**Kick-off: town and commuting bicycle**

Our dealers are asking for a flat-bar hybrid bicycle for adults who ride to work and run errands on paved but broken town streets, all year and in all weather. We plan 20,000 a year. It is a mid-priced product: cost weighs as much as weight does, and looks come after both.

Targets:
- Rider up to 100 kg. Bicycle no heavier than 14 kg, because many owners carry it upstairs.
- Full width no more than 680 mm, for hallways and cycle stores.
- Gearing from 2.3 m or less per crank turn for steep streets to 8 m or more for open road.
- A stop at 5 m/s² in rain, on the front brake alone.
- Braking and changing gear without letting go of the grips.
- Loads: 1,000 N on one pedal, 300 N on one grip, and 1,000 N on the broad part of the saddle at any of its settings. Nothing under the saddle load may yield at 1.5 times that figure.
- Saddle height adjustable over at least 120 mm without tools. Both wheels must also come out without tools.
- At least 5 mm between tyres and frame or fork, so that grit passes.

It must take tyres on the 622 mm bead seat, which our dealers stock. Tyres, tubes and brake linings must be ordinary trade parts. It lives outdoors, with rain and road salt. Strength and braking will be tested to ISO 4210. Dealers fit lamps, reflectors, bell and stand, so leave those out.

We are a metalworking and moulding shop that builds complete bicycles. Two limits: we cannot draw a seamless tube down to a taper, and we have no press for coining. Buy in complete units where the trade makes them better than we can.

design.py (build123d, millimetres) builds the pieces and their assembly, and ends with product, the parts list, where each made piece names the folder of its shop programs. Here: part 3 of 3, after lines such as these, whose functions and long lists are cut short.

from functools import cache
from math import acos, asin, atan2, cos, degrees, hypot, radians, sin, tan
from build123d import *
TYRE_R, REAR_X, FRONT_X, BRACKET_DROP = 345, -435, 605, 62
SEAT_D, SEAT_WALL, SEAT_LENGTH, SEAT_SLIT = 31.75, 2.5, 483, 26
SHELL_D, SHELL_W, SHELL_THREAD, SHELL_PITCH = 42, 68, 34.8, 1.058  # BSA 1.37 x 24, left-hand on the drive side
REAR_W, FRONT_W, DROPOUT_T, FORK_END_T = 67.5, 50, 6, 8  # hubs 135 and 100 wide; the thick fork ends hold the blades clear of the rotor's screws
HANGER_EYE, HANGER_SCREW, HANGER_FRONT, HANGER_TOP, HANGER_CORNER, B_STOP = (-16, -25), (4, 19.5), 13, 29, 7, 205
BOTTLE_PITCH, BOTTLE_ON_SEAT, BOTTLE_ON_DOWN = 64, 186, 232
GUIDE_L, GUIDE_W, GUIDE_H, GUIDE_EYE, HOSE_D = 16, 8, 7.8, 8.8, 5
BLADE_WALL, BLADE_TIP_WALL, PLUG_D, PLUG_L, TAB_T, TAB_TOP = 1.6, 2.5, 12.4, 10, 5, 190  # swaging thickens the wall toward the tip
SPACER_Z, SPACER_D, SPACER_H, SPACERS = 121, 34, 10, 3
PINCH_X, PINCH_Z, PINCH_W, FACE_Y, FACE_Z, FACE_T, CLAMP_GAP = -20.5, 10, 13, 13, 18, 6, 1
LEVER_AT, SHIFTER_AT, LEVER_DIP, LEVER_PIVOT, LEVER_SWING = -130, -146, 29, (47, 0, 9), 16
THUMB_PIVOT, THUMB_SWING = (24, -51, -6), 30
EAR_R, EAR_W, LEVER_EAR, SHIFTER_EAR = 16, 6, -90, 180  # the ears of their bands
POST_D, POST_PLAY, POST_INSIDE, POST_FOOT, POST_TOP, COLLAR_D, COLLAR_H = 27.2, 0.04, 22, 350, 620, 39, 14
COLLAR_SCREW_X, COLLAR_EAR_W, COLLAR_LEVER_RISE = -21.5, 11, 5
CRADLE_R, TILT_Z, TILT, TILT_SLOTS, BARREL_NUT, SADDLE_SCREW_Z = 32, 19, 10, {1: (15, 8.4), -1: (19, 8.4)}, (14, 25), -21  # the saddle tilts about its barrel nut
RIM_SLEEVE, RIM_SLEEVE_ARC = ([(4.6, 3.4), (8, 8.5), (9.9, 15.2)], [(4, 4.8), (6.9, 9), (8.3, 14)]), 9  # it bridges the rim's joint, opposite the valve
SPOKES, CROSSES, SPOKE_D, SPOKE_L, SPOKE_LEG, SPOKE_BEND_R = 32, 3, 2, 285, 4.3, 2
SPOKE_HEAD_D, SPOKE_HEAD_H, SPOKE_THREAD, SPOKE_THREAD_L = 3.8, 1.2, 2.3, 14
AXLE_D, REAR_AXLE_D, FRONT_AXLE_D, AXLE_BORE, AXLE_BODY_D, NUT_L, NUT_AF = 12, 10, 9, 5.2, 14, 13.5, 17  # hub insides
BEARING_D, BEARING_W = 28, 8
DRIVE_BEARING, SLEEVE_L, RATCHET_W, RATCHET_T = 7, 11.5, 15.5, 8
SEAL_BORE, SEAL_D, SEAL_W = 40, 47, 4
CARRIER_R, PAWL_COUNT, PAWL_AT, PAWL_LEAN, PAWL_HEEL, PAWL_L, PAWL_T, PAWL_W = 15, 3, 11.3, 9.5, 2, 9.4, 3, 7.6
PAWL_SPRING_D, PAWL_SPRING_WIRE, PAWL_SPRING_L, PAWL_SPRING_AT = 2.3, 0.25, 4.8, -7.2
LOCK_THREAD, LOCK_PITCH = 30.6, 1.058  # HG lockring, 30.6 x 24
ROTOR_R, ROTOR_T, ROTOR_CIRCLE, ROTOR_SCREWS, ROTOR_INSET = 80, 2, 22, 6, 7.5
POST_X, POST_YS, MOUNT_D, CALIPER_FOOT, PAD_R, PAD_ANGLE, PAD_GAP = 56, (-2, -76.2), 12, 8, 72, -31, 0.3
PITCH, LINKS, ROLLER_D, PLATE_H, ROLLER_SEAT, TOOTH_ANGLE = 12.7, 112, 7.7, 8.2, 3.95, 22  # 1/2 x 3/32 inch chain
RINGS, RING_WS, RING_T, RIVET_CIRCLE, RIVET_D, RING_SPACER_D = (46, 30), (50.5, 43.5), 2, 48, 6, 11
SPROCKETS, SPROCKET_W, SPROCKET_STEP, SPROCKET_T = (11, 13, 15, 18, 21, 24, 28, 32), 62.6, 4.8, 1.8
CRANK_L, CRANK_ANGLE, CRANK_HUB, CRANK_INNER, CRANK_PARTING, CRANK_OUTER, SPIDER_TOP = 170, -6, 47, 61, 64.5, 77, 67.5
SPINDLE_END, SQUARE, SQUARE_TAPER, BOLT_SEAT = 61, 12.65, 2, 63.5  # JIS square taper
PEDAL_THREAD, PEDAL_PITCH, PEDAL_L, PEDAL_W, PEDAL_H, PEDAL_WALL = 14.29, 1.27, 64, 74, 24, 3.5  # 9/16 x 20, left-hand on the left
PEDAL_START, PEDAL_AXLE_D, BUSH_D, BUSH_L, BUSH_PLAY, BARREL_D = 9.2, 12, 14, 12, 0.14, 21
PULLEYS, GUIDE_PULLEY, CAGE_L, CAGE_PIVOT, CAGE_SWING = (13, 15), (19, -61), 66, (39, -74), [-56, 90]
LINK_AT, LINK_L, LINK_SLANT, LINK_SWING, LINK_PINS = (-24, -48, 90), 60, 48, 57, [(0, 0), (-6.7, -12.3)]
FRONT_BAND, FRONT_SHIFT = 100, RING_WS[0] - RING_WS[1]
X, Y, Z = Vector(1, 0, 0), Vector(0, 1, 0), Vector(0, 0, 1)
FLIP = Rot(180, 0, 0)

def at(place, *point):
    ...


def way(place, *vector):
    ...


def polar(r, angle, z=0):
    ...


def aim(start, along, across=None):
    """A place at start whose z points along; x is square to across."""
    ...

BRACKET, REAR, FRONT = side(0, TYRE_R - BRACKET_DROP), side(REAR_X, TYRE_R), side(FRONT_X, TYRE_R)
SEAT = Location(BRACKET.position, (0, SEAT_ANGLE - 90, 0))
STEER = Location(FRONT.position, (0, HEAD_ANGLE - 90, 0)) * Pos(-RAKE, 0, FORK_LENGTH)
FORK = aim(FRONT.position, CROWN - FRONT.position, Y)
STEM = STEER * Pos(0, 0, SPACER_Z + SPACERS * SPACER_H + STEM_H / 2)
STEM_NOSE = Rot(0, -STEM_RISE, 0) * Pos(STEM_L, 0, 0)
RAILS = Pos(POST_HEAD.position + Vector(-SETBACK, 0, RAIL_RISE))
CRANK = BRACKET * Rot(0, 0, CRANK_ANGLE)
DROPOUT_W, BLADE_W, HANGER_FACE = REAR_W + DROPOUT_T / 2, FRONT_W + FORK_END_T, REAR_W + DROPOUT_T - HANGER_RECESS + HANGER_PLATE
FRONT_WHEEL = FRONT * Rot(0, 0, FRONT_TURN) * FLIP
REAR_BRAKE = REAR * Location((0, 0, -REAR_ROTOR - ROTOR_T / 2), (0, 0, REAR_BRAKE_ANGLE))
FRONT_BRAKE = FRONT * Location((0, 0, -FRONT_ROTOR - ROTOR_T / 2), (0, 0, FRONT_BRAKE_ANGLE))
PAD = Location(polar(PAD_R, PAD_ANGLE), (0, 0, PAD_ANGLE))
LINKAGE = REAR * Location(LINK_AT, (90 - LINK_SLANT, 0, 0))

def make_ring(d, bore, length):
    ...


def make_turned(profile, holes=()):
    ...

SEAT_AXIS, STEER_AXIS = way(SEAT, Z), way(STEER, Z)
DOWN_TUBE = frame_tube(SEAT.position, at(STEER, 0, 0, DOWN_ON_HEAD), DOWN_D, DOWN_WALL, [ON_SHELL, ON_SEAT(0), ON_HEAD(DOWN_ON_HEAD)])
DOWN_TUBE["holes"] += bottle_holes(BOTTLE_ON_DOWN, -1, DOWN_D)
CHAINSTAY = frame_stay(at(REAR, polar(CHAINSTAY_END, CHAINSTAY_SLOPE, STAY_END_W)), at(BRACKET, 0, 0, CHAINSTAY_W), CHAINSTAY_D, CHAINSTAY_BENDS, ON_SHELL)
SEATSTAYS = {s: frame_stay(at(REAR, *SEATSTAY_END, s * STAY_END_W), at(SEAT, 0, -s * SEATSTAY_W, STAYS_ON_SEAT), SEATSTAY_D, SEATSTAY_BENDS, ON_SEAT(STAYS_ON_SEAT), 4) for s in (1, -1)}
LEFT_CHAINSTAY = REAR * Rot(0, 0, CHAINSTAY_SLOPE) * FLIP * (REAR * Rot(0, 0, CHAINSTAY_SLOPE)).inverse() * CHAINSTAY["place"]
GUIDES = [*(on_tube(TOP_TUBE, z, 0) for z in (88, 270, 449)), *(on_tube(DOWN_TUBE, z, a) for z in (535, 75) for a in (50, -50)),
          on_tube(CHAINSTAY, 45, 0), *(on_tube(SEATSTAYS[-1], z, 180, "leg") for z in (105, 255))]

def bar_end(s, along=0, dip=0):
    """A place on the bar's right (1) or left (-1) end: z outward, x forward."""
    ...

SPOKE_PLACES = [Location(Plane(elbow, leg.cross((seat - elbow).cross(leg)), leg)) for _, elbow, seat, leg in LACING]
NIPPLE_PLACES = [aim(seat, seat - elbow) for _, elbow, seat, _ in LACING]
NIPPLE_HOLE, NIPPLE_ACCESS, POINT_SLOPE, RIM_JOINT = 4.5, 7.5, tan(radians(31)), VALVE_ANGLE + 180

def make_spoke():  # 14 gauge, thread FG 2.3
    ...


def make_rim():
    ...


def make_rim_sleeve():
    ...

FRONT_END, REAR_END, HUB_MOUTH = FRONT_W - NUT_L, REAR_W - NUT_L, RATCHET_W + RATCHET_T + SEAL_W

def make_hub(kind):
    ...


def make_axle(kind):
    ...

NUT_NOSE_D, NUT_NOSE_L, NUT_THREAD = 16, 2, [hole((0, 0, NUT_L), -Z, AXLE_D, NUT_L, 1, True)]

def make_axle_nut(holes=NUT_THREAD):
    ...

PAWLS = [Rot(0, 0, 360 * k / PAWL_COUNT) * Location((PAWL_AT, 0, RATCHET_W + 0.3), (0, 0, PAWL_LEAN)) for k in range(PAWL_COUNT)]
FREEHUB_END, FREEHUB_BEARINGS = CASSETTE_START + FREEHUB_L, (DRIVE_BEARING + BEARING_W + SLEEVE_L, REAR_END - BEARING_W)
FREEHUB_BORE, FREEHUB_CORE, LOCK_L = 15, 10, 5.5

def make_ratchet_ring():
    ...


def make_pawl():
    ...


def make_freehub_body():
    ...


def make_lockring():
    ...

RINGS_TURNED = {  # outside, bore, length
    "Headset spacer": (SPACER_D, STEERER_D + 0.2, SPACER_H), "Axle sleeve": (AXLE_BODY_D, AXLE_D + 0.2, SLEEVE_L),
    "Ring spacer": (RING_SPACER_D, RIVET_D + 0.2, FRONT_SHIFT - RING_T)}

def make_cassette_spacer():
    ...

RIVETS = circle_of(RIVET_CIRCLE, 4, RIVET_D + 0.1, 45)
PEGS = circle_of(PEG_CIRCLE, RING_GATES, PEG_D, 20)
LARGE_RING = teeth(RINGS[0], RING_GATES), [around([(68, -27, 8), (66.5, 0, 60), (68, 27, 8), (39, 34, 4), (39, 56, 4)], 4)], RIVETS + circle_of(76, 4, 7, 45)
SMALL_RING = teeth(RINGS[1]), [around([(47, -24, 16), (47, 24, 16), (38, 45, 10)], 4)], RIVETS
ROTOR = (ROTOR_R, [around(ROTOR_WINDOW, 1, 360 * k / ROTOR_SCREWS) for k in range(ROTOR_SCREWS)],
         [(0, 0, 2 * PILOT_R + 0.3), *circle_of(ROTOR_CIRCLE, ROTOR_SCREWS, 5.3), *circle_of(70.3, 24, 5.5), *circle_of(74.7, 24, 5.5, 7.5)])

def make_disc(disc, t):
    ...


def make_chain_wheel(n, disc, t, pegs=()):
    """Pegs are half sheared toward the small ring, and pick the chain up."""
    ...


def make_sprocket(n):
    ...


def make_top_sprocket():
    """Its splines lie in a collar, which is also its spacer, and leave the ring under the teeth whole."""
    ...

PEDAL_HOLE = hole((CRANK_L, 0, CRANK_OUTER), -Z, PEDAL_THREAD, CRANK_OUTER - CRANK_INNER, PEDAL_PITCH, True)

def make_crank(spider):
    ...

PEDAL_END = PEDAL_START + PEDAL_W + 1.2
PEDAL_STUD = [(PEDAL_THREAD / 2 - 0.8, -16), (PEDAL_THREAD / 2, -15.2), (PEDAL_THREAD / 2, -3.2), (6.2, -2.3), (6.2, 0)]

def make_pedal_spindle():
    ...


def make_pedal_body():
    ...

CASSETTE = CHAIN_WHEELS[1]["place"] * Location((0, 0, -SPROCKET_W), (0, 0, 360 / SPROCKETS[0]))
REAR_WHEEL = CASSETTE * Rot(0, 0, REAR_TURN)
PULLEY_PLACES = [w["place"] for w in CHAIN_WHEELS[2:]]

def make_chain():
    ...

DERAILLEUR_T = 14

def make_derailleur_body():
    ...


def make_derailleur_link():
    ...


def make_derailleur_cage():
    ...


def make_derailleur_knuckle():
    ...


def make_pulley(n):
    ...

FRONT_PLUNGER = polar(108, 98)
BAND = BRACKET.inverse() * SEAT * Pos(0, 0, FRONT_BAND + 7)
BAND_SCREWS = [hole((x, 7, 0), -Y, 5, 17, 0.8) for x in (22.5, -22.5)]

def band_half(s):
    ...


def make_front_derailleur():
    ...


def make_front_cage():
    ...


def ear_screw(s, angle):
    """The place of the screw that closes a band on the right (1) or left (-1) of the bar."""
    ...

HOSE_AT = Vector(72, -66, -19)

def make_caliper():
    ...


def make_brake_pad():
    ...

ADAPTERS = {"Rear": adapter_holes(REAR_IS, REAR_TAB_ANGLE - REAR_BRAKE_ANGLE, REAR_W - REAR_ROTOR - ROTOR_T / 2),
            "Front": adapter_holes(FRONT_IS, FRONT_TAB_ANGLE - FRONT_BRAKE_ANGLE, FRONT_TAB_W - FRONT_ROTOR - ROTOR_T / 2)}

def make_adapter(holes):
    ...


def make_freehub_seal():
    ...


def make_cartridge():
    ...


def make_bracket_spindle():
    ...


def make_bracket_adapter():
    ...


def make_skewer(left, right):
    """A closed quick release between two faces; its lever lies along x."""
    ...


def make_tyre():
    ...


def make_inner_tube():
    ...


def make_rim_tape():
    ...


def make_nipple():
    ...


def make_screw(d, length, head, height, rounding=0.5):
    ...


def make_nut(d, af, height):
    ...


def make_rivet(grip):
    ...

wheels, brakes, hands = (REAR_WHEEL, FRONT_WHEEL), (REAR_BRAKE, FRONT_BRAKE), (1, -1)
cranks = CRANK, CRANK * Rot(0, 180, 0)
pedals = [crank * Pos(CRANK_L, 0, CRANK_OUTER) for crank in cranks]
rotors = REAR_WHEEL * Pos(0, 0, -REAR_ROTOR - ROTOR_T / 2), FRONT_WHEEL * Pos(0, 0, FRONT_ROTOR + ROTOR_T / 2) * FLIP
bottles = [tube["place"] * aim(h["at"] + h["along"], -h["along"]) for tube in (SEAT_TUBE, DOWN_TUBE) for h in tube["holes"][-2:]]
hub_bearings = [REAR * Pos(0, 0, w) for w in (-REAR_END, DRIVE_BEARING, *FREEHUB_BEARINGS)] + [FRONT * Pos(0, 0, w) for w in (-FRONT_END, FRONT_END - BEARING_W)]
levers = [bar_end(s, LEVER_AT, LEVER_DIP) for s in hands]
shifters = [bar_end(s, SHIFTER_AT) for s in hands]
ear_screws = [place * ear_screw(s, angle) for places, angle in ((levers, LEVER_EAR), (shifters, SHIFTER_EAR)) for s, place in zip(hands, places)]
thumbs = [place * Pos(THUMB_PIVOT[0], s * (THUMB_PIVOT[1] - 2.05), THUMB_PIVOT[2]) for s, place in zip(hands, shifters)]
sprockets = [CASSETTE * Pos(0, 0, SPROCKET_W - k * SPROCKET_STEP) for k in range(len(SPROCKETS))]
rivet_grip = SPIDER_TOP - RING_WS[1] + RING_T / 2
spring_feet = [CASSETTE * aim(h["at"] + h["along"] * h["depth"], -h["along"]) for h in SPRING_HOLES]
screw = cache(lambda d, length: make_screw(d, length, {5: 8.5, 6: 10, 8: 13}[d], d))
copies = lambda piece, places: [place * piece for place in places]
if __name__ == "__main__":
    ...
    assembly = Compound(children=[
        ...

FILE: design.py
        *copies(make_rim(), wheels),  # Rim
        *copies(make_rim_sleeve(), [wheel * Rot(0, 0, RIM_JOINT - RIM_SLEEVE_ARC / 2) for wheel in wheels]),  # Rim sleeve
        *copies(make_rim_tape(), wheels),  # Rim tape
        *copies(make_inner_tube(), wheels),  # Inner tube
        *copies(make_tyre(), wheels),  # Tyre
        *copies(make_spoke(), [wheel * place for wheel in wheels for place in SPOKE_PLACES]),  # Spoke
        *copies(make_nipple(), [wheel * place for wheel in wheels for place in NIPPLE_PLACES]),  # Nipple
        REAR_WHEEL * make_hub("rear"),  # Rear hub-1
        FRONT_WHEEL * make_hub("front"),  # Front hub-1
        REAR * make_axle("rear"),  # Rear axle-1
        FRONT * make_axle("front"),  # Front axle-1
        *copies(make_ring(17.1, AXLE_D, BEARING_W), hub_bearings),  # Bearing inner ring
        *copies(make_ring(BEARING_D, 17.2, BEARING_W), hub_bearings),  # Bearing outer ring
        *copies(make_ring(*RINGS_TURNED["Axle sleeve"]), [REAR * Pos(0, 0, w - SLEEVE_L) for w in FREEHUB_BEARINGS]),  # Axle sleeve
        *copies(make_axle_nut(), [hub * turn * Pos(0, 0, w) for hub, w in ((REAR, REAR_END), (FRONT, FRONT_END)) for turn in (Pos(), FLIP)]),  # Axle nut
        REAR_WHEEL * Pos(0, 0, RATCHET_W) * make_ratchet_ring(),  # Ratchet ring-1
        REAR_WHEEL * Pos(0, 0, HUB_MOUTH - SEAL_W) * make_freehub_seal(),  # Freehub seal-1
        CASSETTE * make_freehub_body(),  # Freehub body-1

        *copies(make_pawl(), [CASSETTE * place for place in PAWLS]),  # Pawl
        *copies(make_ring(PAWL_SPRING_D, PAWL_SPRING_D - 2 * PAWL_SPRING_WIRE, PAWL_SPRING_L), spring_feet),  # Pawl spring
        sprockets[0] * make_top_sprocket(),  # Sprocket 11T-1
        sprockets[1] * make_sprocket(SPROCKETS[1]),  # Sprocket 13T-1
        sprockets[2] * make_sprocket(SPROCKETS[2]),  # Sprocket 15T-1
        sprockets[3] * make_sprocket(SPROCKETS[3]),  # Sprocket 18T-1
        sprockets[4] * make_sprocket(SPROCKETS[4]),  # Sprocket 21T-1
        sprockets[5] * make_sprocket(SPROCKETS[5]),  # Sprocket 24T-1
        sprockets[6] * make_sprocket(SPROCKETS[6]),  # Sprocket 28T-1
        sprockets[7] * make_sprocket(SPROCKETS[7]),  # Sprocket 32T-1
        *copies(make_cassette_spacer(), [place * Pos(0, 0, SPROCKET_T / 2) for place in sprockets[2:]]),  # Cassette spacer
        sprockets[0] * Pos(0, 0, SPROCKET_T / 2) * make_lockring(),  # Lockring-1
        *copies(make_disc(ROTOR, ROTOR_T), rotors),  # Rotor
        *copies(make_screw(5, 10, 9.5, 2.75, 2.3), [rotor * Pos(polar(ROTOR_CIRCLE, 360 * k / ROTOR_SCREWS, -ROTOR_T / 2)) * FLIP for rotor in rotors for k in range(ROTOR_SCREWS)]),  # Rotor screw
        REAR * Rot(0, 0, 15) * make_skewer(REAR_W + DROPOUT_T, HANGER_FACE),  # Rear skewer-1
        FRONT * Rot(0, 0, 125) * make_skewer(FRONT_W + FORK_END_T, FRONT_W + FORK_END_T),  # Front skewer-1
        *copies(make_turned([(2.5, 0), (9.5, 0), (9.5, 5), (6.5, 14, 2), (2.5, 14)]), [REAR * Pos(0, 0, HANGER_FACE), FRONT * Pos(0, 0, FRONT_W + FORK_END_T)]),  # Skewer nut
        *copies(make_caliper(), brakes),  # Caliper
        *copies(make_brake_pad(), [brake * PAD * turn for brake in brakes for turn in (Pos(), FLIP)]),  # Brake pad
        REAR_BRAKE * make_adapter(ADAPTERS["Rear"]),  # Rear adapter-1
        FRONT_BRAKE * make_adapter(ADAPTERS["Front"]),  # Front adapter-1
        *copies(screw(6, 16), [brake * Pos(h["at"] - Z * t) * FLIP for brake, holes, t in zip(brakes, ADAPTERS.values(), (DROPOUT_T, TAB_T)) for h in holes[:2]]),  # Adapter screw
        *copies(screw(6, 18), [brake * aim((POST_X + CALIPER_FOOT, y, -ROTOR_INSET), X) for brake in brakes for y in POST_YS]),  # Caliper screw
        BRACKET * make_cartridge(),  # Bracket cartridge-1
        CRANK * make_bracket_spindle(),  # Bracket spindle-1
        BRACKET * make_bracket_adapter(),  # Bracket adapter-1
        cranks[0] * make_crank(True),  # Right crank-1
        cranks[1] * make_crank(False),  # Left crank-1
        *copies(make_screw(8, 16, 19, 7, 2), [crank * Pos(0, 0, BOLT_SEAT) for crank in cranks]),  # Crank bolt
        CRANK * Pos(0, 0, RING_WS[0]) * make_chain_wheel(RINGS[0], LARGE_RING, RING_T, PEGS),  # Large chainring-1
        CRANK * Pos(0, 0, RING_WS[1]) * make_chain_wheel(RINGS[1], SMALL_RING, RING_T),  # Small chainring-1
        *copies(make_ring(*RINGS_TURNED["Ring spacer"]), [CRANK * Pos(x, y, RING_WS[1] + RING_T / 2) for x, y, _ in RIVETS]),  # Ring spacer
        *copies(make_rivet(rivet_grip), [CRANK * Pos(x, y, SPIDER_TOP) for x, y, _ in RIVETS]),  # Ring rivet
        pedals[0] * make_pedal_spindle(),  # Right pedal spindle-1
        pedals[1] * make_pedal_spindle(),  # Left pedal spindle-1
        *copies(make_pedal_body(), [place * Pos(0, 0, PEDAL_START) for place in pedals]),  # Pedal body
        *copies(make_turned([(6, -1), (10, -1), (10, 0), (BUSH_D / 2, 0), (BUSH_D / 2, BUSH_L - 1), (6, BUSH_L - 1)]),
                [place * end for place in pedals for end in (Pos(0, 0, PEDAL_START), Pos(0, 0, PEDAL_START + PEDAL_W) * FLIP)]),  # Pedal bush
        *copies(make_ring(16, 8.4, 1.6), [place * Pos(0, 0, PEDAL_END) for place in pedals]),  # Pedal washer
        *copies(make_nut(8, 13, 9.2), [place * Pos(0, 0, PEDAL_END + 1.6) for place in pedals]),  # Pedal nut
        REAR * make_chain(),  # Chain-1
        REAR * make_derailleur_body(),  # Rear derailleur-1
        REAR * Pos(*HANGER_EYE, HANGER_FACE + DERAILLEUR_T) * make_screw(10, 21, 15, 4, 1.5),  # Derailleur bolt-1
        LINKAGE * make_derailleur_link(),  # Outer link-1
        LINKAGE * Pos(*LINK_PINS[1]) * FLIP * make_derailleur_link(),  # Inner link-1
        REAR * make_derailleur_knuckle(),  # Derailleur knuckle-1
        REAR * make_derailleur_cage(),  # Derailleur cage-1
        PULLEY_PLACES[0] * make_pulley(PULLEYS[0]),  # Guide pulley-1
        PULLEY_PLACES[1] * make_pulley(PULLEYS[1]),  # Tension pulley-1
        BRACKET * make_front_derailleur(),  # Front derailleur-1
        BRACKET * BAND * band_half(1),  # Derailleur band-1
        *copies(screw(5, 16), [BRACKET * BAND * aim(h["at"], Y) for h in BAND_SCREWS]),  # Band screw
        BRACKET * make_front_cage(),  # Front cage-1
    ])

    def each(name, first, last=None):
        return [f"{name}-{k}" for k in (range(first, last + 1) if last else range(1, first + 1))]

    def one(names):
        return [f"{name}-1" for name in names.split(", ")]

    def made(names, material, finish, **more):
        return {name: {"folder": name.lower().replace(" ", "_"), "material": material, "finish": finish, **more} for name in names.split(", ")}

    def bought(names, unit, finish=None, material=None, grams=None, **more):
        given = {"finish": finish, "material": material, "grams": grams}
        return {name: {"bought": unit, **{k: v for k, v in given.items() if v}, **more} for name in names.split(", ")}

    def thread(male, d, pitch, start, end):
        return {"male": male, "d": d, "pitch": pitch, "from": Vector(start), "to": Vector(end)}

    def tapped(holes):
        return [thread(False, h["d"], h["pitch"], h["at"], h["at"] + h["along"] * h["depth"]) for h in holes if h["pitch"]]

    def ear_thread(s, angle):
        return [thread(False, 5, 0.8, *(at(ear_screw(s, angle), 0, 0, -z) for z in (EAR_W + CLAMP_GAP / 2, 2 * EAR_W)))]

    def hinge(name, on, moves, place, axis=-Z, **more):
        return {"name": name, "type": "hinge", "on": on, "moves": moves, "at": place.position, "axis": way(place, axis), **more}

    def slide(name, on, moves, place, axis, travel, **more):
        return {**hinge(name, on, moves, place, axis, **more), "type": "slide", "range": [0, travel]}

    def put(names, origin=None, travel=None, **more):
        names = one(names) if isinstance(names, str) and names[0] != "@" and names[-2] != "-" else [names] if isinstance(names, str) else names
        return {"put": names, **({"from": Vector(origin), "travel": travel} if travel else {}), **more}

    def bearing(k, origin, travel):
        return put([f"Bearing inner ring-{k}", f"Bearing outer ring-{k}"], origin, travel)

    def group(name, *steps):
        return {"group": name, "steps": list(steps)}

    def line(d, *points):
        return {"d": d, "finish": "black rubber", "through": [[body, Vector(p), Vector(direction).normalized()] for body, p, direction in points]}

    def through(guide, s):
        return "frame", at(GUIDES[guide], 0, GUIDE_EYE, 0), way(GUIDES[guide], s * X)

    def wheel_pieces(k):
        return [f"{name}-{k + 1}" for name in ("Rim", "Rim sleeve", "Rim tape", "Inner tube", "Tyre", "Rotor")] + each("Rotor screw", 6 * k + 1, 6 * k + 6) + [
            copy for name in ("Spoke", "Nipple") for copy in each(name, SPOKES * k + 1, SPOKES * (k + 1))]

    def lace(k):
        return [group(f"rim {k + 1}", put(f"Rim-{k + 1}"), put(f"Rim sleeve-{k + 1}", along=f"Rim-{k + 1}")), put(f"@rim {k + 1}", Y, 120),
                put(each("Spoke", SPOKES * k + 1, SPOKES * (k + 1)), in_place="threaded"),
                *(put([f"Nipple-{SPOKES * k + n + 1}"], way(wheels[k] * place, Z), 40) for n, place in enumerate(NIPPLE_PLACES)),
                *(put(f"{name}-{k + 1}", in_place="opened") for name in ("Rim tape", "Inner tube", "Tyre")),  # stretched or levered over the rim
                put(f"Rotor-{k + 1}", Y, 40), put(each("Rotor screw", 6 * k + 1, 6 * k + 6), Y, 20)]

    PAINT, ALLOY, BLACK, STEEL, PLASTIC = "#2b2c2b paint", "aluminium 6061-T6", "#18181a paint", "zinc steel", "black plastic"
    sprocket_names = [f"Sprocket {n}T" for n in SPROCKETS]
    frame_names = "Head tube, Top tube, Down tube, Seat tube, Bracket shell, Chainstay, Right seatstay, Left seatstay, Right dropout, Left dropout, Line guide"
    fork_names = "Steerer, Right blade, Left blade, Brake tab"
    guide_tubes = 3 * ["Top tube-1"] + 4 * ["Down tube-1"] + ["Chainstay-1"] + 2 * ["Left seatstay-1"]
    chain_drive = {"drive": "pedalling", "belt": "Chain-1"}
    up_fork, up_seat = STEER_AXIS, SEAT_AXIS
    nose = way(STEM * STEM_NOSE, X)
    hose_starts = [[(f"{hand} brake lever", at(place, 39, 0, 4), way(place, -Z)), ("steering", at(place, 38, 0, -58), way(place, -Z))] for hand, place in zip(("right", "left"), levers)]
    hose_ends = [[(body, at(place, HOSE_AT - Y * 12), way(place, Y)), (f"pad {k + 1}", at(place * PAD, 0, 0, -9), way(place * PAD, X)),
                  (body, at(place * PAD, 14, 0, 0), way(place, Z)), (f"pad {k}", at(place * PAD, 0, 0, 9), way(place * PAD, -X))]
                 for k, body, place in zip((1, 3), ("frame", "steering"), brakes)]
    cable_starts = [[(f"{hand} thumb lever", at(thumb, 15, s * 4, 0), way(place, -Z)), ("steering", at(place, THUMB_PIVOT[0] + 8, s * (THUMB_PIVOT[1] + 12), THUMB_PIVOT[2] - 38), way(place, -Z))]
                    for s, hand, place, thumb in zip(hands, ("right", "left"), shifters, thumbs)]

    product = {
        "name": "Hybrid bicycle",
        "yearly": 20000,
        "pieces": {
            **made(frame_names, ALLOY, PAINT),  # after welding, the frame goes out to be solution treated and aged back to T6
            **made("Steerer", "alloy steel 42CrMo4", PAINT),
            **made("Fork end, Brake tab", "structural steel S355", PAINT),
            **made("Hanger, Headset spacer, Top cap, Faceplate, Handlebar, Bar sleeve, Seat collar, Rail clamp, Rail rocker, Rim, Rear hub, Front hub", ALLOY, "#18181a anodised aluminium"),
            **made("Rim sleeve", ALLOY, "aluminium"),
            **made("Stem, Seatpost, Post head", ALLOY, BLACK),
            **made("Right crank", ALLOY, BLACK, threads=tapped([PEDAL_HOLE])),
            **made("Left crank", ALLOY, BLACK, threads=tapped([PEDAL_HOLE])),  # left-hand, as are the left spindle and the bracket's drive side; listed without their hand
            **made("Right pedal spindle, Left pedal spindle", "alloy steel 42CrMo4", "blackened steel", threads=[thread(True, PEDAL_THREAD, PEDAL_PITCH, Z * PEDAL_STUD[0][1], Z * -3)]),
            **made("Grip", "rubber", "#3a3a3c rubber"),
            **made("Right rail, Left rail", "alloy steel 42CrMo4", BLACK),
            **made("Tail bumper, Nose keeper", "PA6", PLASTIC),
            **made("Saddle pad", "foam", "#4a4c4d plastic"),
            **made("Spoke", "stainless steel 304", "#55565a steel", flexible=True, threads=[thread(True, SPOKE_THREAD, 0.45, X * SPOKE_L, X * (SPOKE_L - SPOKE_THREAD_L))]),
            **made("Rear axle", "alloy steel 42CrMo4", "blackened steel", threads=[thread(True, AXLE_D, 1, Z * s * REAR_END, Z * s * (REAR_W - 1.5)) for s in hands]),
            **made("Front axle", "alloy steel 42CrMo4", "blackened steel", threads=[thread(True, AXLE_D, 1, Z * s * FRONT_END, Z * s * (FRONT_W - 1.5)) for s in hands]),
            **made("Axle nut", "bolt steel 23MnB4", "blackened steel", threads=tapped(NUT_THREAD)),
            **made("Axle sleeve", "mild steel S235", "blackened steel"),
            **made("Ring spacer", "mild steel S235", STEEL),
            **made("Ratchet ring", "sintered steel", "steel"),
            **made("Pawl", "alloy steel 42CrMo4", "steel"),
            **made("Freehub body", "sintered steel", "blackened steel", threads=[thread(False, LOCK_THREAD, LOCK_PITCH, Z * FREEHUB_END, Z * (FREEHUB_END - LOCK_L - 1))]),
            **made("Lockring", "free-cutting steel 11SMnPb30", "blackened steel", threads=[thread(True, LOCK_THREAD, LOCK_PITCH, Z * (-LOCK_L - 1), Z * -2.6)]),
            **made("Pawl spring", "stainless steel 304", "steel"),
            **made(sprocket_names[0], "alloy steel 42CrMo4", "blackened steel"),
            **made(", ".join(sprocket_names[1:]) + ", Large chainring, Small chainring", "steel C45", "blackened steel"),
            **made("Saddle shell, Cassette spacer, Pedal body", "PA6-GF30", PLASTIC),
            **made("Rotor", "stainless steel 420", "stainless steel"),
            **bought("Right blade, Left blade", "unicrown fork blade, seamless 25CrMo4, 31.8 to 18, mitred", PAINT, "steel"),
            **bought("Cable tie", "cable tie 2.5 x 100, nylon, 80 N", PLASTIC, "PA6", 0.2, flexible=True),
            **bought("Freehub seal", f"lip seal G {SEAL_BORE} x {SEAL_D} x {SEAL_W}, NBR", "black rubber", "rubber NBR", 2),
            **bought("Bumper screw", "TAPPING 3.5x13", "blackened steel"),
            **bought("Keeper screw", "TAPPING 3.5x9.5", "blackened steel"),
            **bought("Rivet nut", "blind rivet nut M5, flat head", BLACK, "aluminium", 1, threads=[thread(False, 5, 0.8, Z * -5, Z * -12)]),
            **bought("Bottle screw, Lever screw", "ISO4762 M5x12", "blackened steel"),
            **bought("Collar lever", "quick release for a seat collar, M5", BLACK, "aluminium", threads=[thread(True, 5, 0.8, Y * -(COLLAR_EAR_W + 11), Y * 0)]),
            **bought("Collar nut", "adjusting nut of a seat quick release, M5", BLACK, "aluminium", threads=[thread(False, 5, 0.8, Z * 0, Z * 13)]),
            **bought("Hanger screw", "ISO7380 M4x8"),
            **bought("Pinch screw", "ISO4762 M5x25", "blackened steel"),
            **bought("Faceplate screw", "ISO4762 M5x20", "blackened steel"),
            **bought("Cap screw", "ISO4762 M6x30", "blackened steel"),
            **bought("Saddle screw", "ISO4762 M8x45", "blackened steel"),
            **bought("Saddle nut", "cross dowel barrel nut M8, 14 x 25", "blackened steel", "steel", threads=[thread(False, 8, 1.25, Z * -BARREL_NUT[0] / 2, Z * BARREL_NUT[0] / 2)]),
            **bought("Rotor screw", "ISO7380 M5x10", "blackened steel"),  # these, the brakes' screws and the hanger screw have a locking patch
            **bought("Caliper screw", "ISO4762 M6x18", "blackened steel"),
            **bought("Adapter screw", "ISO4762 M6x16", "blackened steel"),
            **bought("Rear adapter", "brake adapter, IS to post mount, rear 160", BLACK, "aluminium", threads=tapped(ADAPTERS["Rear"])),
            **bought("Front adapter", "brake adapter, IS to post mount, front 160", BLACK, "aluminium", threads=tapped(ADAPTERS["Front"])),
            **bought("Ring rivet", f"RIVET {RIVET_D}x{rivet_grip:g}", "blackened steel"),
            **bought("Pedal washer", "ISO7089 M8", "blackened steel"),
            **bought("Pedal nut", "ISO7040 M8", "blackened steel"),
            **bought("Bearing inner ring, Bearing outer ring", "BEARING 6001"),
            **bought("Pedal bush", "flanged polymer bush 12 x 14 x 12", PLASTIC, "acetal (POM)", 1),
            **bought("Crank bolt", "flanged crank bolt M8 x 1 x 16", STEEL, "steel", 16, threads=[thread(True, 8, 1, Z * 0, Z * -16)]),
            **bought("Lower headset cup, Crown race", "headset ZS41/30, cup, bearing and crown race", "steel", "steel", 16),
            **bought("Upper headset cup, Headset cone", "headset ZS41/28.6, cup, bearing, cone and cover", "grey steel", "steel", 20),
            **bought("Star nut", "star nut 1 1/8 inch, M6", STEEL, "steel", 8, threads=[thread(False, 6, 1, Z * 0, Z * -12)]),
            **bought("Right brake master", "hydraulic brake lever, right", BLACK, "aluminium", 80, threads=ear_thread(1, LEVER_EAR)),
            **bought("Right brake lever", "hydraulic brake lever, right", BLACK, "aluminium", 30),
            **bought("Left brake master", "hydraulic brake lever, left", BLACK, "aluminium", 80, threads=ear_thread(-1, LEVER_EAR)),
            **bought("Left brake lever", "hydraulic brake lever, left", BLACK, "aluminium", 30),
            **bought("Caliper", "hydraulic disc caliper, post mount 74.2", BLACK, "aluminium", 120),
            **bought("Brake pad", "hydraulic disc caliper, post mount 74.2", "grey steel", "steel", 14),
            **bought("Right shifter", "trigger shifter, 8 speeds", PLASTIC, "PA6-GF30", threads=ear_thread(1, SHIFTER_EAR)),
            **bought("Right thumb lever", "trigger shifter, 8 speeds", PLASTIC, "PA6-GF30"),
            **bought("Left shifter", "trigger shifter, 2 speeds", PLASTIC, "PA6-GF30", threads=ear_thread(-1, SHIFTER_EAR)),
            **bought("Left thumb lever", "trigger shifter, 2 speeds", PLASTIC, "PA6-GF30"),
            **bought("Rim tape", "woven high-pressure rim tape 622 x 16", "black fabric", "fabric", 18, flexible=True),
            **bought("Inner tube", "inner tube 700 x 28-35C with valve", "black rubber", "butyl rubber", 120, flexible=True),
            **bought("Tyre", "wire-bead tyre 33-622, 6 bar", "#303030 rubber", "rubber", 480),

            **bought("Nipple", "spoke nipple 14 gauge x 12", "#18181a brass", "brass", 1, threads=[thread(False, SPOKE_THREAD, 0.45, Z * -9, Z * 3.6)]),

            **bought("Rear skewer", "quick release for 135 mm", BLACK, "steel", 55, threads=[thread(True, 5, 0.8, Z * (HANGER_FACE + 11), Z * (HANGER_FACE - 4))]),
            **bought("Front skewer", "quick release for 100 mm, to span 116", BLACK, "steel", 50, threads=[thread(True, 5, 0.8, Z * (FRONT_W + FORK_END_T + 11), Z * FRONT_W)]),
            **bought("Skewer nut", "quick-release nut M5", BLACK, "steel", 7, threads=[thread(False, 5, 0.8, Z * 0, Z * 14)]),
            **bought("Bracket cartridge", "bottom bracket cartridge BSA 68 x 122, square taper", "blackened steel", "steel", 110,
                     threads=[thread(True, SHELL_THREAD, SHELL_PITCH, Z * (SHELL_W / 2 - 12), Z * SHELL_W / 2)]),
            **bought("Bracket spindle", "bottom bracket cartridge BSA 68 x 122, square taper", "blackened steel", "steel", 170,
                     threads=[thread(False, 8, 1, Z * s * SPINDLE_END, Z * s * (SPINDLE_END - 18)) for s in hands]),
            **bought("Bracket adapter", "bottom bracket adapter BSA", "blackened steel", "aluminium", 15, threads=[thread(True, SHELL_THREAD, SHELL_PITCH, Z * (14 - SHELL_W / 2), Z * -SHELL_W / 2)]),
            **bought("Chain", f"bicycle chain 1/2 x 3/32 inch, {LINKS} links", "#8a7a5e steel", "steel", 300, flexible=True),
            **bought("Rear derailleur, Derailleur knuckle, Derailleur cage", "rear derailleur, 8 speeds, 43 teeth capacity", BLACK, "steel", 70),
            **bought("Outer link, Inner link", "rear derailleur, 8 speeds, 43 teeth capacity", "aluminium", "aluminium", 25),
            **bought("Guide pulley, Tension pulley", "rear derailleur, 8 speeds, 43 teeth capacity", PLASTIC, "acetal (POM)", 10),
            **bought("Derailleur bolt", "derailleur pivot bolt M10 x 1", STEEL, "steel", 14, threads=[thread(True, 10, 1, Z * -21, Z * -12)]),
            **bought("Front derailleur", "front derailleur, 2 speeds", "aluminium", "aluminium",
                     threads=[thread(False, 5, 0.8, at(BAND, h["at"] - Y * 8), at(BAND, h["at"] - Y * 17)) for h in BAND_SCREWS]),
            **bought("Front cage", "front derailleur, 2 speeds", "chrome", "steel"),
            **bought("Derailleur band", "front derailleur band 31.8", "aluminium", "aluminium"),
            **bought("Band screw", "ISO4762 M5x16"),
        },
        "bodies": {
            "frame": ["Seat tube-1"],
            "steering": one(fork_names + ", Crown race, Headset cone, Star nut, Stem, Top cap, Cap screw, Faceplate, Handlebar, Bar sleeve, Right brake master, Left brake master, Right shifter, Left shifter, "
                            "Front axle, Front skewer, Front adapter") + each("Fork end", 2) + each("Headset spacer", SPACERS) + each("Pinch screw", 2) + each("Faceplate screw", 4) + each("Grip", 2) + each("Lever screw", 4)
            + each("Bearing inner ring", 5, 6) + each("Axle nut", 3, 4) + each("Caliper screw", 3, 4) + each("Adapter screw", 3, 4) + ["Skewer nut-2", "Caliper-2"],
            "front wheel": ["Front hub-1", *each("Bearing outer ring", 5, 6), *wheel_pieces(1)],
            "rear wheel": ["Rear hub-1", "Ratchet ring-1", "Freehub seal-1", *each("Bearing outer ring", 2), *wheel_pieces(0)],
            "cassette": one(", ".join(sprocket_names) + ", Freehub body, Lockring") + [*each("Bearing outer ring", 3, 4), *each("Cassette spacer", 6), *each("Pawl spring", PAWL_COUNT)],
            "seatpost": one("Seatpost, Post head, Saddle screw, Saddle nut"),
            "rocker": one("Rail rocker, Rail clamp"),
            "saddle": one("Right rail, Left rail, Saddle shell, Saddle pad, Tail bumper, Nose keeper, Keeper screw") + each("Bumper screw", 2),
            **{f"pawl {k + 1}": [f"Pawl-{k + 1}"] for k in range(PAWL_COUNT)},
            "cranks": one("Bracket spindle, Right crank, Left crank, Large chainring, Small chainring, Right pedal spindle, Left pedal spindle")
            + each("Crank bolt", 2) + each("Ring spacer", 4) + each("Ring rivet", 4) + each("Pedal washer", 2) + each("Pedal nut", 2),
            **{f"pedal {k}": [f"Pedal body-{k}", *each("Pedal bush", 2 * k - 1, 2 * k)] for k in (1, 2)},
            **{f"pad {k}": [f"Brake pad-{k}"] for k in range(1, 5)},
            **{name.lower(): one(name) for name in ("Right brake lever", "Left brake lever", "Right thumb lever", "Left thumb lever", "Outer link", "Inner link", "Derailleur knuckle",
                                                    "Derailleur cage", "Guide pulley", "Tension pulley", "Front cage")},
        },
        "joins": [
            *([f"{a}-1", f"{b}-1", "weld"] for a, b in (  # TIG
                ("Seat tube", "Bracket shell"), ("Down tube", "Bracket shell"), ("Down tube", "Seat tube"), ("Down tube", "Head tube"), ("Top tube", "Head tube"), ("Top tube", "Seat tube"),
                ("Right seatstay", "Seat tube"), ("Left seatstay", "Seat tube"), ("Right seatstay", "Right dropout"), ("Left seatstay", "Left dropout"),
                ("Right blade", "Steerer"), ("Left blade", "Steerer"), ("Brake tab", "Left blade"))),
            *([f"Chainstay-{k}", other, "weld"] for k, end in ((1, "Right"), (2, "Left")) for other in ("Bracket shell-1", f"{end} dropout-1")),
            ["Fork end-1", "Right blade-1", "weld"], ["Fork end-2", "Left blade-1", "weld"],
            *([guide, tube, "weld"] for guide, tube in zip(each("Line guide", len(GUIDES)), guide_tubes)),
            *([tie, guide, "tie"] for tie, guide in zip(each("Cable tie", len(GUIDES)), each("Line guide", len(GUIDES)))),
            ["Bar sleeve-1", "Handlebar-1", "crimp"],  # slid on and swaged while the bar is still straight
            *([nut, tube, "crimp"] for nut, tube in zip(each("Rivet nut", 4), 2 * ["Seat tube-1"] + 2 * ["Down tube-1"])),
            *([f"{a}-1", f"{b}-1", "press"] for a, b in (("Lower headset cup", "Head tube"), ("Upper headset cup", "Head tube"), ("Crown race", "Steerer"), ("Post head", "Seatpost"), ("Freehub seal", "Rear hub"))),
            ["Star nut-1", "Steerer-1", "press"],  # its sprung teeth bite into the bore
            *([ring, f"{seat}-1", "press"] for ring, seat in zip(each("Bearing outer ring", 6), ("Rear hub", "Rear hub", "Freehub body", "Freehub body", "Front hub", "Front hub"))),
            *([grip, "Handlebar-1", "press"] for grip in each("Grip", 2)),
            *([f"Pedal bush-{k}", f"Pedal body-{(k + 1) // 2}", "press"] for k in range(1, 5)),
            *([f"{a}-1", f"{b}-1", "clamp"] for a, b in (("Seat collar", "Seat tube"), ("Front derailleur", "Seat tube"))),
            *([f"{a}-1", f"{b}-1", "clamp"] for a, b in (("Stem", "Steerer"), ("Faceplate", "Bar sleeve"))),  # either can be turned while its screws are slack
            *([unit, "Handlebar-1", "clamp"] for unit in one("Right brake master, Left brake master, Right shifter, Left shifter")),
            ["Saddle pad-1", "Saddle shell-1", "glue"], *([f"Rim sleeve-{k}", f"Rim-{k}", "glue"] for k in (1, 2)),
        ],
        "joints": [
            hinge("steer", "frame", "steering", STEER, Z, range=[-108, 108], holds_by="hand"),
            hinge("front wheel", "steering", "front wheel", FRONT),
            hinge("rear wheel", "frame", "rear wheel", REAR),
            hinge("freewheel", "rear wheel", "cassette", REAR, Z),
            *(hinge(f"pawl {k + 1}", "cassette", f"pawl {k + 1}", CASSETTE * place, range=[0, 16]) for k, place in enumerate(PAWLS)),
            {**slide("seat height", "frame", "seatpost", SEAT * Pos(0, 0, SEAT_LENGTH), Z, 0, holds_by=one("Seat tube, Seatpost"), comes_out=True),
             "range": [BOTTLE_ON_SEAT + BOTTLE_PITCH + 3.5 - POST_FOOT, SEAT_LENGTH - POST_FOOT]},  # in use 80 of the post stay in the tube
            hinge("saddle tilt", "seatpost", "rocker", RAILS * Pos(0, 0, TILT_Z), Y, range=[-TILT, TILT], holds_by=one("Rail rocker, Post head")),
            {**slide("saddle", "rocker", "saddle", RAILS, X, 0, holds_by=one("Rail clamp, Right rail")), "range": [-4, 12.5]},
            hinge("pedalling", "frame", "cranks", BRACKET),
            *(hinge(f"pedal {k + 1}", "cranks", f"pedal {k + 1}", place, -s * Z) for k, (s, place) in enumerate(zip(hands, pedals))),
            *(hinge(name, "steering", name, place * Pos(LEVER_PIVOT), -Y, range=[0, LEVER_SWING], holds_by="hand") for name, place in zip(("right brake lever", "left brake lever"), levers)),
            *(slide(f"pad {k + 1}", ("frame", "steering")[k // 2], f"pad {k + 1}", brakes[k // 2] * PAD, Z if k % 2 else -Z, PAD_GAP) for k in range(4)),
            *(hinge(f"{hand.lower()} thumb lever", "steering", f"{hand.lower()} thumb lever", place, -Y, range=[0, THUMB_SWING], holds_by=one(f"{hand} shifter, {hand} thumb lever"))
              for hand, place in zip(("Right", "Left"), thumbs)),
            hinge("rear shift", "frame", "inner link", LINKAGE * Pos(*LINK_PINS[1]), range=[0, LINK_SWING]),
            hinge("outer link", "frame", "outer link", LINKAGE),
            hinge("knuckle", "outer link", "derailleur knuckle", LINKAGE * Pos(LINK_L, 0, 0)),
            hinge("cage swing", "derailleur knuckle", "derailleur cage", REAR * Pos(*CAGE_PIVOT, SPROCKET_W + 12), Z, range=CAGE_SWING, holds_by="load"),  # the chain draws it against the spring in its barrel
            hinge("guide pulley", "derailleur cage", "guide pulley", PULLEY_PLACES[0]),
            hinge("tension pulley", "derailleur cage", "tension pulley", PULLEY_PLACES[1]),
            slide("front shift", "frame", "front cage", BRACKET * Pos(FRONT_PLUNGER + Z * 26), -Z, FRONT_SHIFT),
        ],
        "loops": [{"between": ["inner link", "derailleur knuckle"], "at": at(LINKAGE * Pos(LINK_L, 0, 0), *LINK_PINS[1]), "axis": way(LINKAGE, Z)}],
        "couples": [
            {"follows": "rear wheel", "between": ["Sprocket 11T-1", "Large chainring-1"], **chain_drive},
            {"follows": "guide pulley", "between": ["Guide pulley-1", "Large chainring-1"], "crossed": True, **chain_drive},
            {"follows": "tension pulley", "between": ["Tension pulley-1", "Large chainring-1"], **chain_drive},
            *({"follows": f"pad {k + 1}", "drive": f"{hand} brake lever", "ratio": PAD_GAP / LEVER_SWING, "cable": True} for k, hand in enumerate(("right", "right", "left", "left"))),
            {"follows": "rear shift", "drive": "right thumb lever", "ratio": LINK_SWING / THUMB_SWING, "cable": True},
            {"follows": "front shift", "drive": "left thumb lever", "ratio": FRONT_SHIFT / THUMB_SWING, "cable": True},
        ],
        "followers": [{"joint": f"pawl {k + 1}", "between": [f"Pawl-{k + 1}", "Ratchet ring-1"], "toward": -1} for k in range(PAWL_COUNT)],
        "springs": [{"copy": f"Pawl spring-{k + 1}", "from": ["cassette", foot.position], "to": [f"pawl {k + 1}", at(foot, 0, 0, PAWL_SPRING_L)]} for k, foot in enumerate(spring_feet)],
        "rolls": {"along": X, "wheels": [["front wheel", "Tyre-2"], ["rear wheel", "Tyre-1"]], "driven_by": "rear wheel"},
        "cables": [
            line(HOSE_D, *hose_starts[0], ("steering", (530, 10, 835), (0, 0.5, -1)), ("frame", (442, 29, 738), (-1, 0, 0)), ("frame", (385, 26, 753), (-1, -0.2, 0.2)), through(2, -1), through(1, -1), through(0, -1),
                 ("frame", (-135, 23, 688), (-1, 0.1, -0.4)), through(9, -1), through(8, -1), *hose_ends[0]),
            line(HOSE_D, *hose_starts[1], ("steering", (524, 20, 820), (-0.1, 0, -1)), ("steering", (447, 55, 703.5), (-0.5, 0.3, -1)), ("steering", (460, 59, 590), (0.35, 0, -1)), *hose_ends[1]),
            line(4, *cable_starts[0], ("steering", (520, -25, 812), (-0.1, 0, -1)), ("frame", (447, -29, 722), (-1, 0, -0.4)), through(4, -1), through(6, -1), ("frame", (0, -16, 258), -X), through(7, -1),
                 ("frame", (-450, -106, 372), (-1, 0, 0.15)), ("frame", (-548, -96, 330), -Z), ("frame", at(REAR, -55, -72, HANGER_FACE + DERAILLEUR_T / 2), X), ("inner link", at(LINKAGE, -2, -18, 6), way(LINKAGE, X))),
            line(4, *cable_starts[1], ("steering", (520, 30, 812), (-0.1, 0, -1)), ("frame", (447, 29, 722), (-1, 0, -0.4)), through(3, -1), through(5, -1), ("frame", (0, 8, 258), -X),
                 ("frame", (-29, 0, 290), (-0.2, -0.2, 1)), ("frame", at(BRACKET, FRONT_PLUNGER + Vector(-17, -6, 23)), Z),
                 ("frame", at(BRACKET, FRONT_PLUNGER + Z * 23), -Y), ("front cage", at(BRACKET, FRONT_PLUNGER + Z * 31), -Y)),
        ],
        "order": [
            put("Bracket shell"), put("Seat tube", up_seat, 60), put("Down tube", way(DOWN_TUBE["place"], Z), 60), put("Top tube", up_seat, 90), put("Head tube", way(STEER, X), 60),
            put("Chainstay-1", way(CHAINSTAY["place"], -Z), 40), put("Chainstay-2", way(LEFT_CHAINSTAY, -Z), 40),
            put("Right seatstay", way(SEATSTAYS[1]["place"], -Z), 40), put("Left seatstay", way(SEATSTAYS[-1]["place"], -Z), 40),
            put("Right dropout, Left dropout", -X, 60),
            *(put([guide], way(place, Y), 20) for guide, place in zip(each("Line guide", len(GUIDES)), GUIDES)),
            *(put(each(name, k, k + 1), way(bottles[k - 1], Z), 25) for name in ("Rivet nut", "Bottle screw") for k in (1, 3)),
            put("Hanger", -Y, 20), put("Hanger screw", -Y, 20), put("Rear adapter", -Y, 20), put(each("Adapter screw", 2), Y, 25),
            put("Bracket cartridge, Bracket spindle", -Y, 130), put("Bracket adapter", Y, 50),
            put("Upper headset cup, Headset cone", up_fork, 20),
            group("fork", put("Steerer"), put("Right blade", -Y, 40), put("Left blade", Y, 40), put(each("Fork end", 2), way(FORK, -Z), 60), put("Brake tab", way(FORK, -X), 30),
                  put("Lower headset cup, Crown race", up_fork, 210), put("Star nut", up_fork, 40), put("Front adapter", -Y, 20), put(each("Adapter screw", 3, 4), Y, 25)),
            put("@fork", -up_fork, 220), *(put([spacer], up_fork, 80) for spacer in each("Headset spacer", SPACERS)),
            put("Stem", up_fork, 60), put("Top cap", up_fork, 20), put("Cap screw", up_fork, 40), put(each("Pinch screw", 2), -Y, 35),
            group("front wheel", put("Front hub"), bearing(5, Y, 20), put("Front axle", -Y, 120),
                  bearing(6, -Y, 40), put("Axle nut-3", -Y, 30), put("Axle nut-4", Y, 30), *lace(1)),
            put("@front wheel", way(FORK, -Z), 420), put("Front skewer", Y, 140), put("Skewer nut-2", -Y, 25),
            group("freehub", put("Freehub body"), bearing(3, -Y, 45), put("Axle sleeve-2", -Y, 40), bearing(4, -Y, 30),
                  *(put([f"Pawl spring-{k + 1}"], way(foot, Z), 20) for k, foot in enumerate(spring_feet)), put(each("Pawl", PAWL_COUNT), Y, 15)),
            group("rear wheel", put("Rear hub"), bearing(2, -Y, 30), put("Rear axle", Y, 150), bearing(1, Y, 40),
                  put("Axle nut-2", Y, 30), put("Ratchet ring", -Y, 70), put("Freehub seal", -Y, 70), put("Axle sleeve-1", -Y, 70), put("@freehub", -Y, 70), put("Axle nut-1", -Y, 35), *lace(0),
                  *(put([copy], -Y, 60) for k in range(7, 1, -1) for copy in (f"{sprocket_names[k]}-1", f"Cassette spacer-{k - 1}")),
                  put("Sprocket 13T", -Y, 30), put("Sprocket 11T", -Y, 30), put("Lockring", -Y, 30)),
            put("@rear wheel", -Z, 700), put("Rear skewer", Y, 190), put("Skewer nut-1", -Y, 25),
            *(put(names, way(brake, X), 60) for k, brake in enumerate(brakes) for names in ([f"Caliper-{k + 1}", *each("Brake pad", 2 * k + 1, 2 * k + 2)], each("Caliper screw", 2 * k + 1, 2 * k + 2))),
            put("Front derailleur, Front cage", -Y, 60), put("Derailleur band", Y, 40), put(each("Band screw", 2), Y, 25),
            group("chainset", put("Right crank"), put("Large chainring", Y, 30), put(each("Ring spacer", 4), Y, 20), put("Small chainring", Y, 30), put(each("Ring rivet", 4), -Y, 40)),
            put("@chainset", -Y, 80), put("Left crank", Y, 60), put("Crank bolt-1", -Y, 40), put("Crank bolt-2", Y, 40),
            put("Rear derailleur, Outer link, Inner link, Derailleur knuckle, Derailleur cage, Guide pulley, Tension pulley", -Y, 70), put("Derailleur bolt", -Y, 30),
            put("Chain", in_place="threaded"),
            group("bar", put("Handlebar"), put("Bar sleeve", along="Handlebar-1")),
            put("@bar", nose, 60), put("Faceplate", nose, 30), put(each("Faceplate screw", 4), nose, 30),
            *(put(names, way(bar_end(s), Z), 200) for s, hand in zip(hands, ("Right", "Left"))
              for names in (f"{hand} shifter, {hand} thumb lever", f"{hand} brake master, {hand} brake lever", f"Grip-{1 if s > 0 else 2}")),
            *(put([f"Lever screw-{k + 1}"], way(place, Z), 16) for k, place in enumerate(ear_screws)),
            put(each("Cable tie", len(GUIDES)), in_place="tied"), put("Seat collar", up_seat, 30), put("Collar lever", Y, 50), put("Collar nut", -Y, 20),
            group("saddle", put("Saddle shell"), put("Saddle pad", Z, 60), put("Right rail", -Z, 60), put("Left rail", -Z, 60), put("Tail bumper, Nose keeper", -Z, 40),
                  put([*each("Bumper screw", 2), "Keeper screw-1"], -Z, 40), put("Rail clamp", path=[[4, 0, 0], [0, 0, 3], [0, 110, 0]]), put("Saddle nut", path=[[0, 0, 5], [26, 0, 0], [0, 0, -60]])),
            group("seat", put("Seatpost"), put("Post head", up_seat, 50), put("Rail rocker", Z, 20), put("@saddle", Z, 60), put("Saddle screw", -Z, 60)),
            put("@seat", up_seat, 160),
            *(step for k, hand in enumerate(("Right", "Left")) for out in [way(pedals[k], Z)] for step in (
                put(f"{hand} pedal spindle", out, 30), group(f"pedal {k + 1}", put(f"Pedal body-{k + 1}"), put(f"Pedal bush-{2 * k + 1}", -out, 20), put(f"Pedal bush-{2 * k + 2}", out, 20)),
                put(f"@pedal {k + 1}", out, 100), put(f"Pedal washer-{k + 1}", out, 20), put(f"Pedal nut-{k + 1}", out, 20))),
        ],
        "show": [
            {"move": {"pedalling": 360, "pedal 1": -360, "pedal 2": -360}, "seconds": 3.5, "steady": True},
            {"move": {"right brake lever": LEVER_SWING, "left brake lever": LEVER_SWING}, "seconds": 0.6},
            {"move": {"right brake lever": 0, "left brake lever": 0, "steer": 40}, "seconds": 0.9},
            {"move": {"steer": -40}, "seconds": 1},
            {"move": {"steer": 0}, "seconds": 0.6},
        ],
        "carries": [{"on": ["Saddle pad-1"], "newtons": 1000}],
        "stands": False,  # it has no kickstand: its rider holds it up
        "spec": {"size": [FRONT_X - REAR_X + 2 * TYRE_R, None, None], "grams": 12000,
                 "loads": [{"on": "Pedal body-1", "newtons": 1000, "way": -Z}, {"on": "Grip-1", "newtons": 300, "way": -Z}],
                 "mates": [["Hanger-1", "M10x1"], ["Front hub-1", f"PCD {2 * ROTOR_CIRCLE}"], ["Rear hub-1", f"PCD {2 * ROTOR_CIRCLE}"]]},
    }
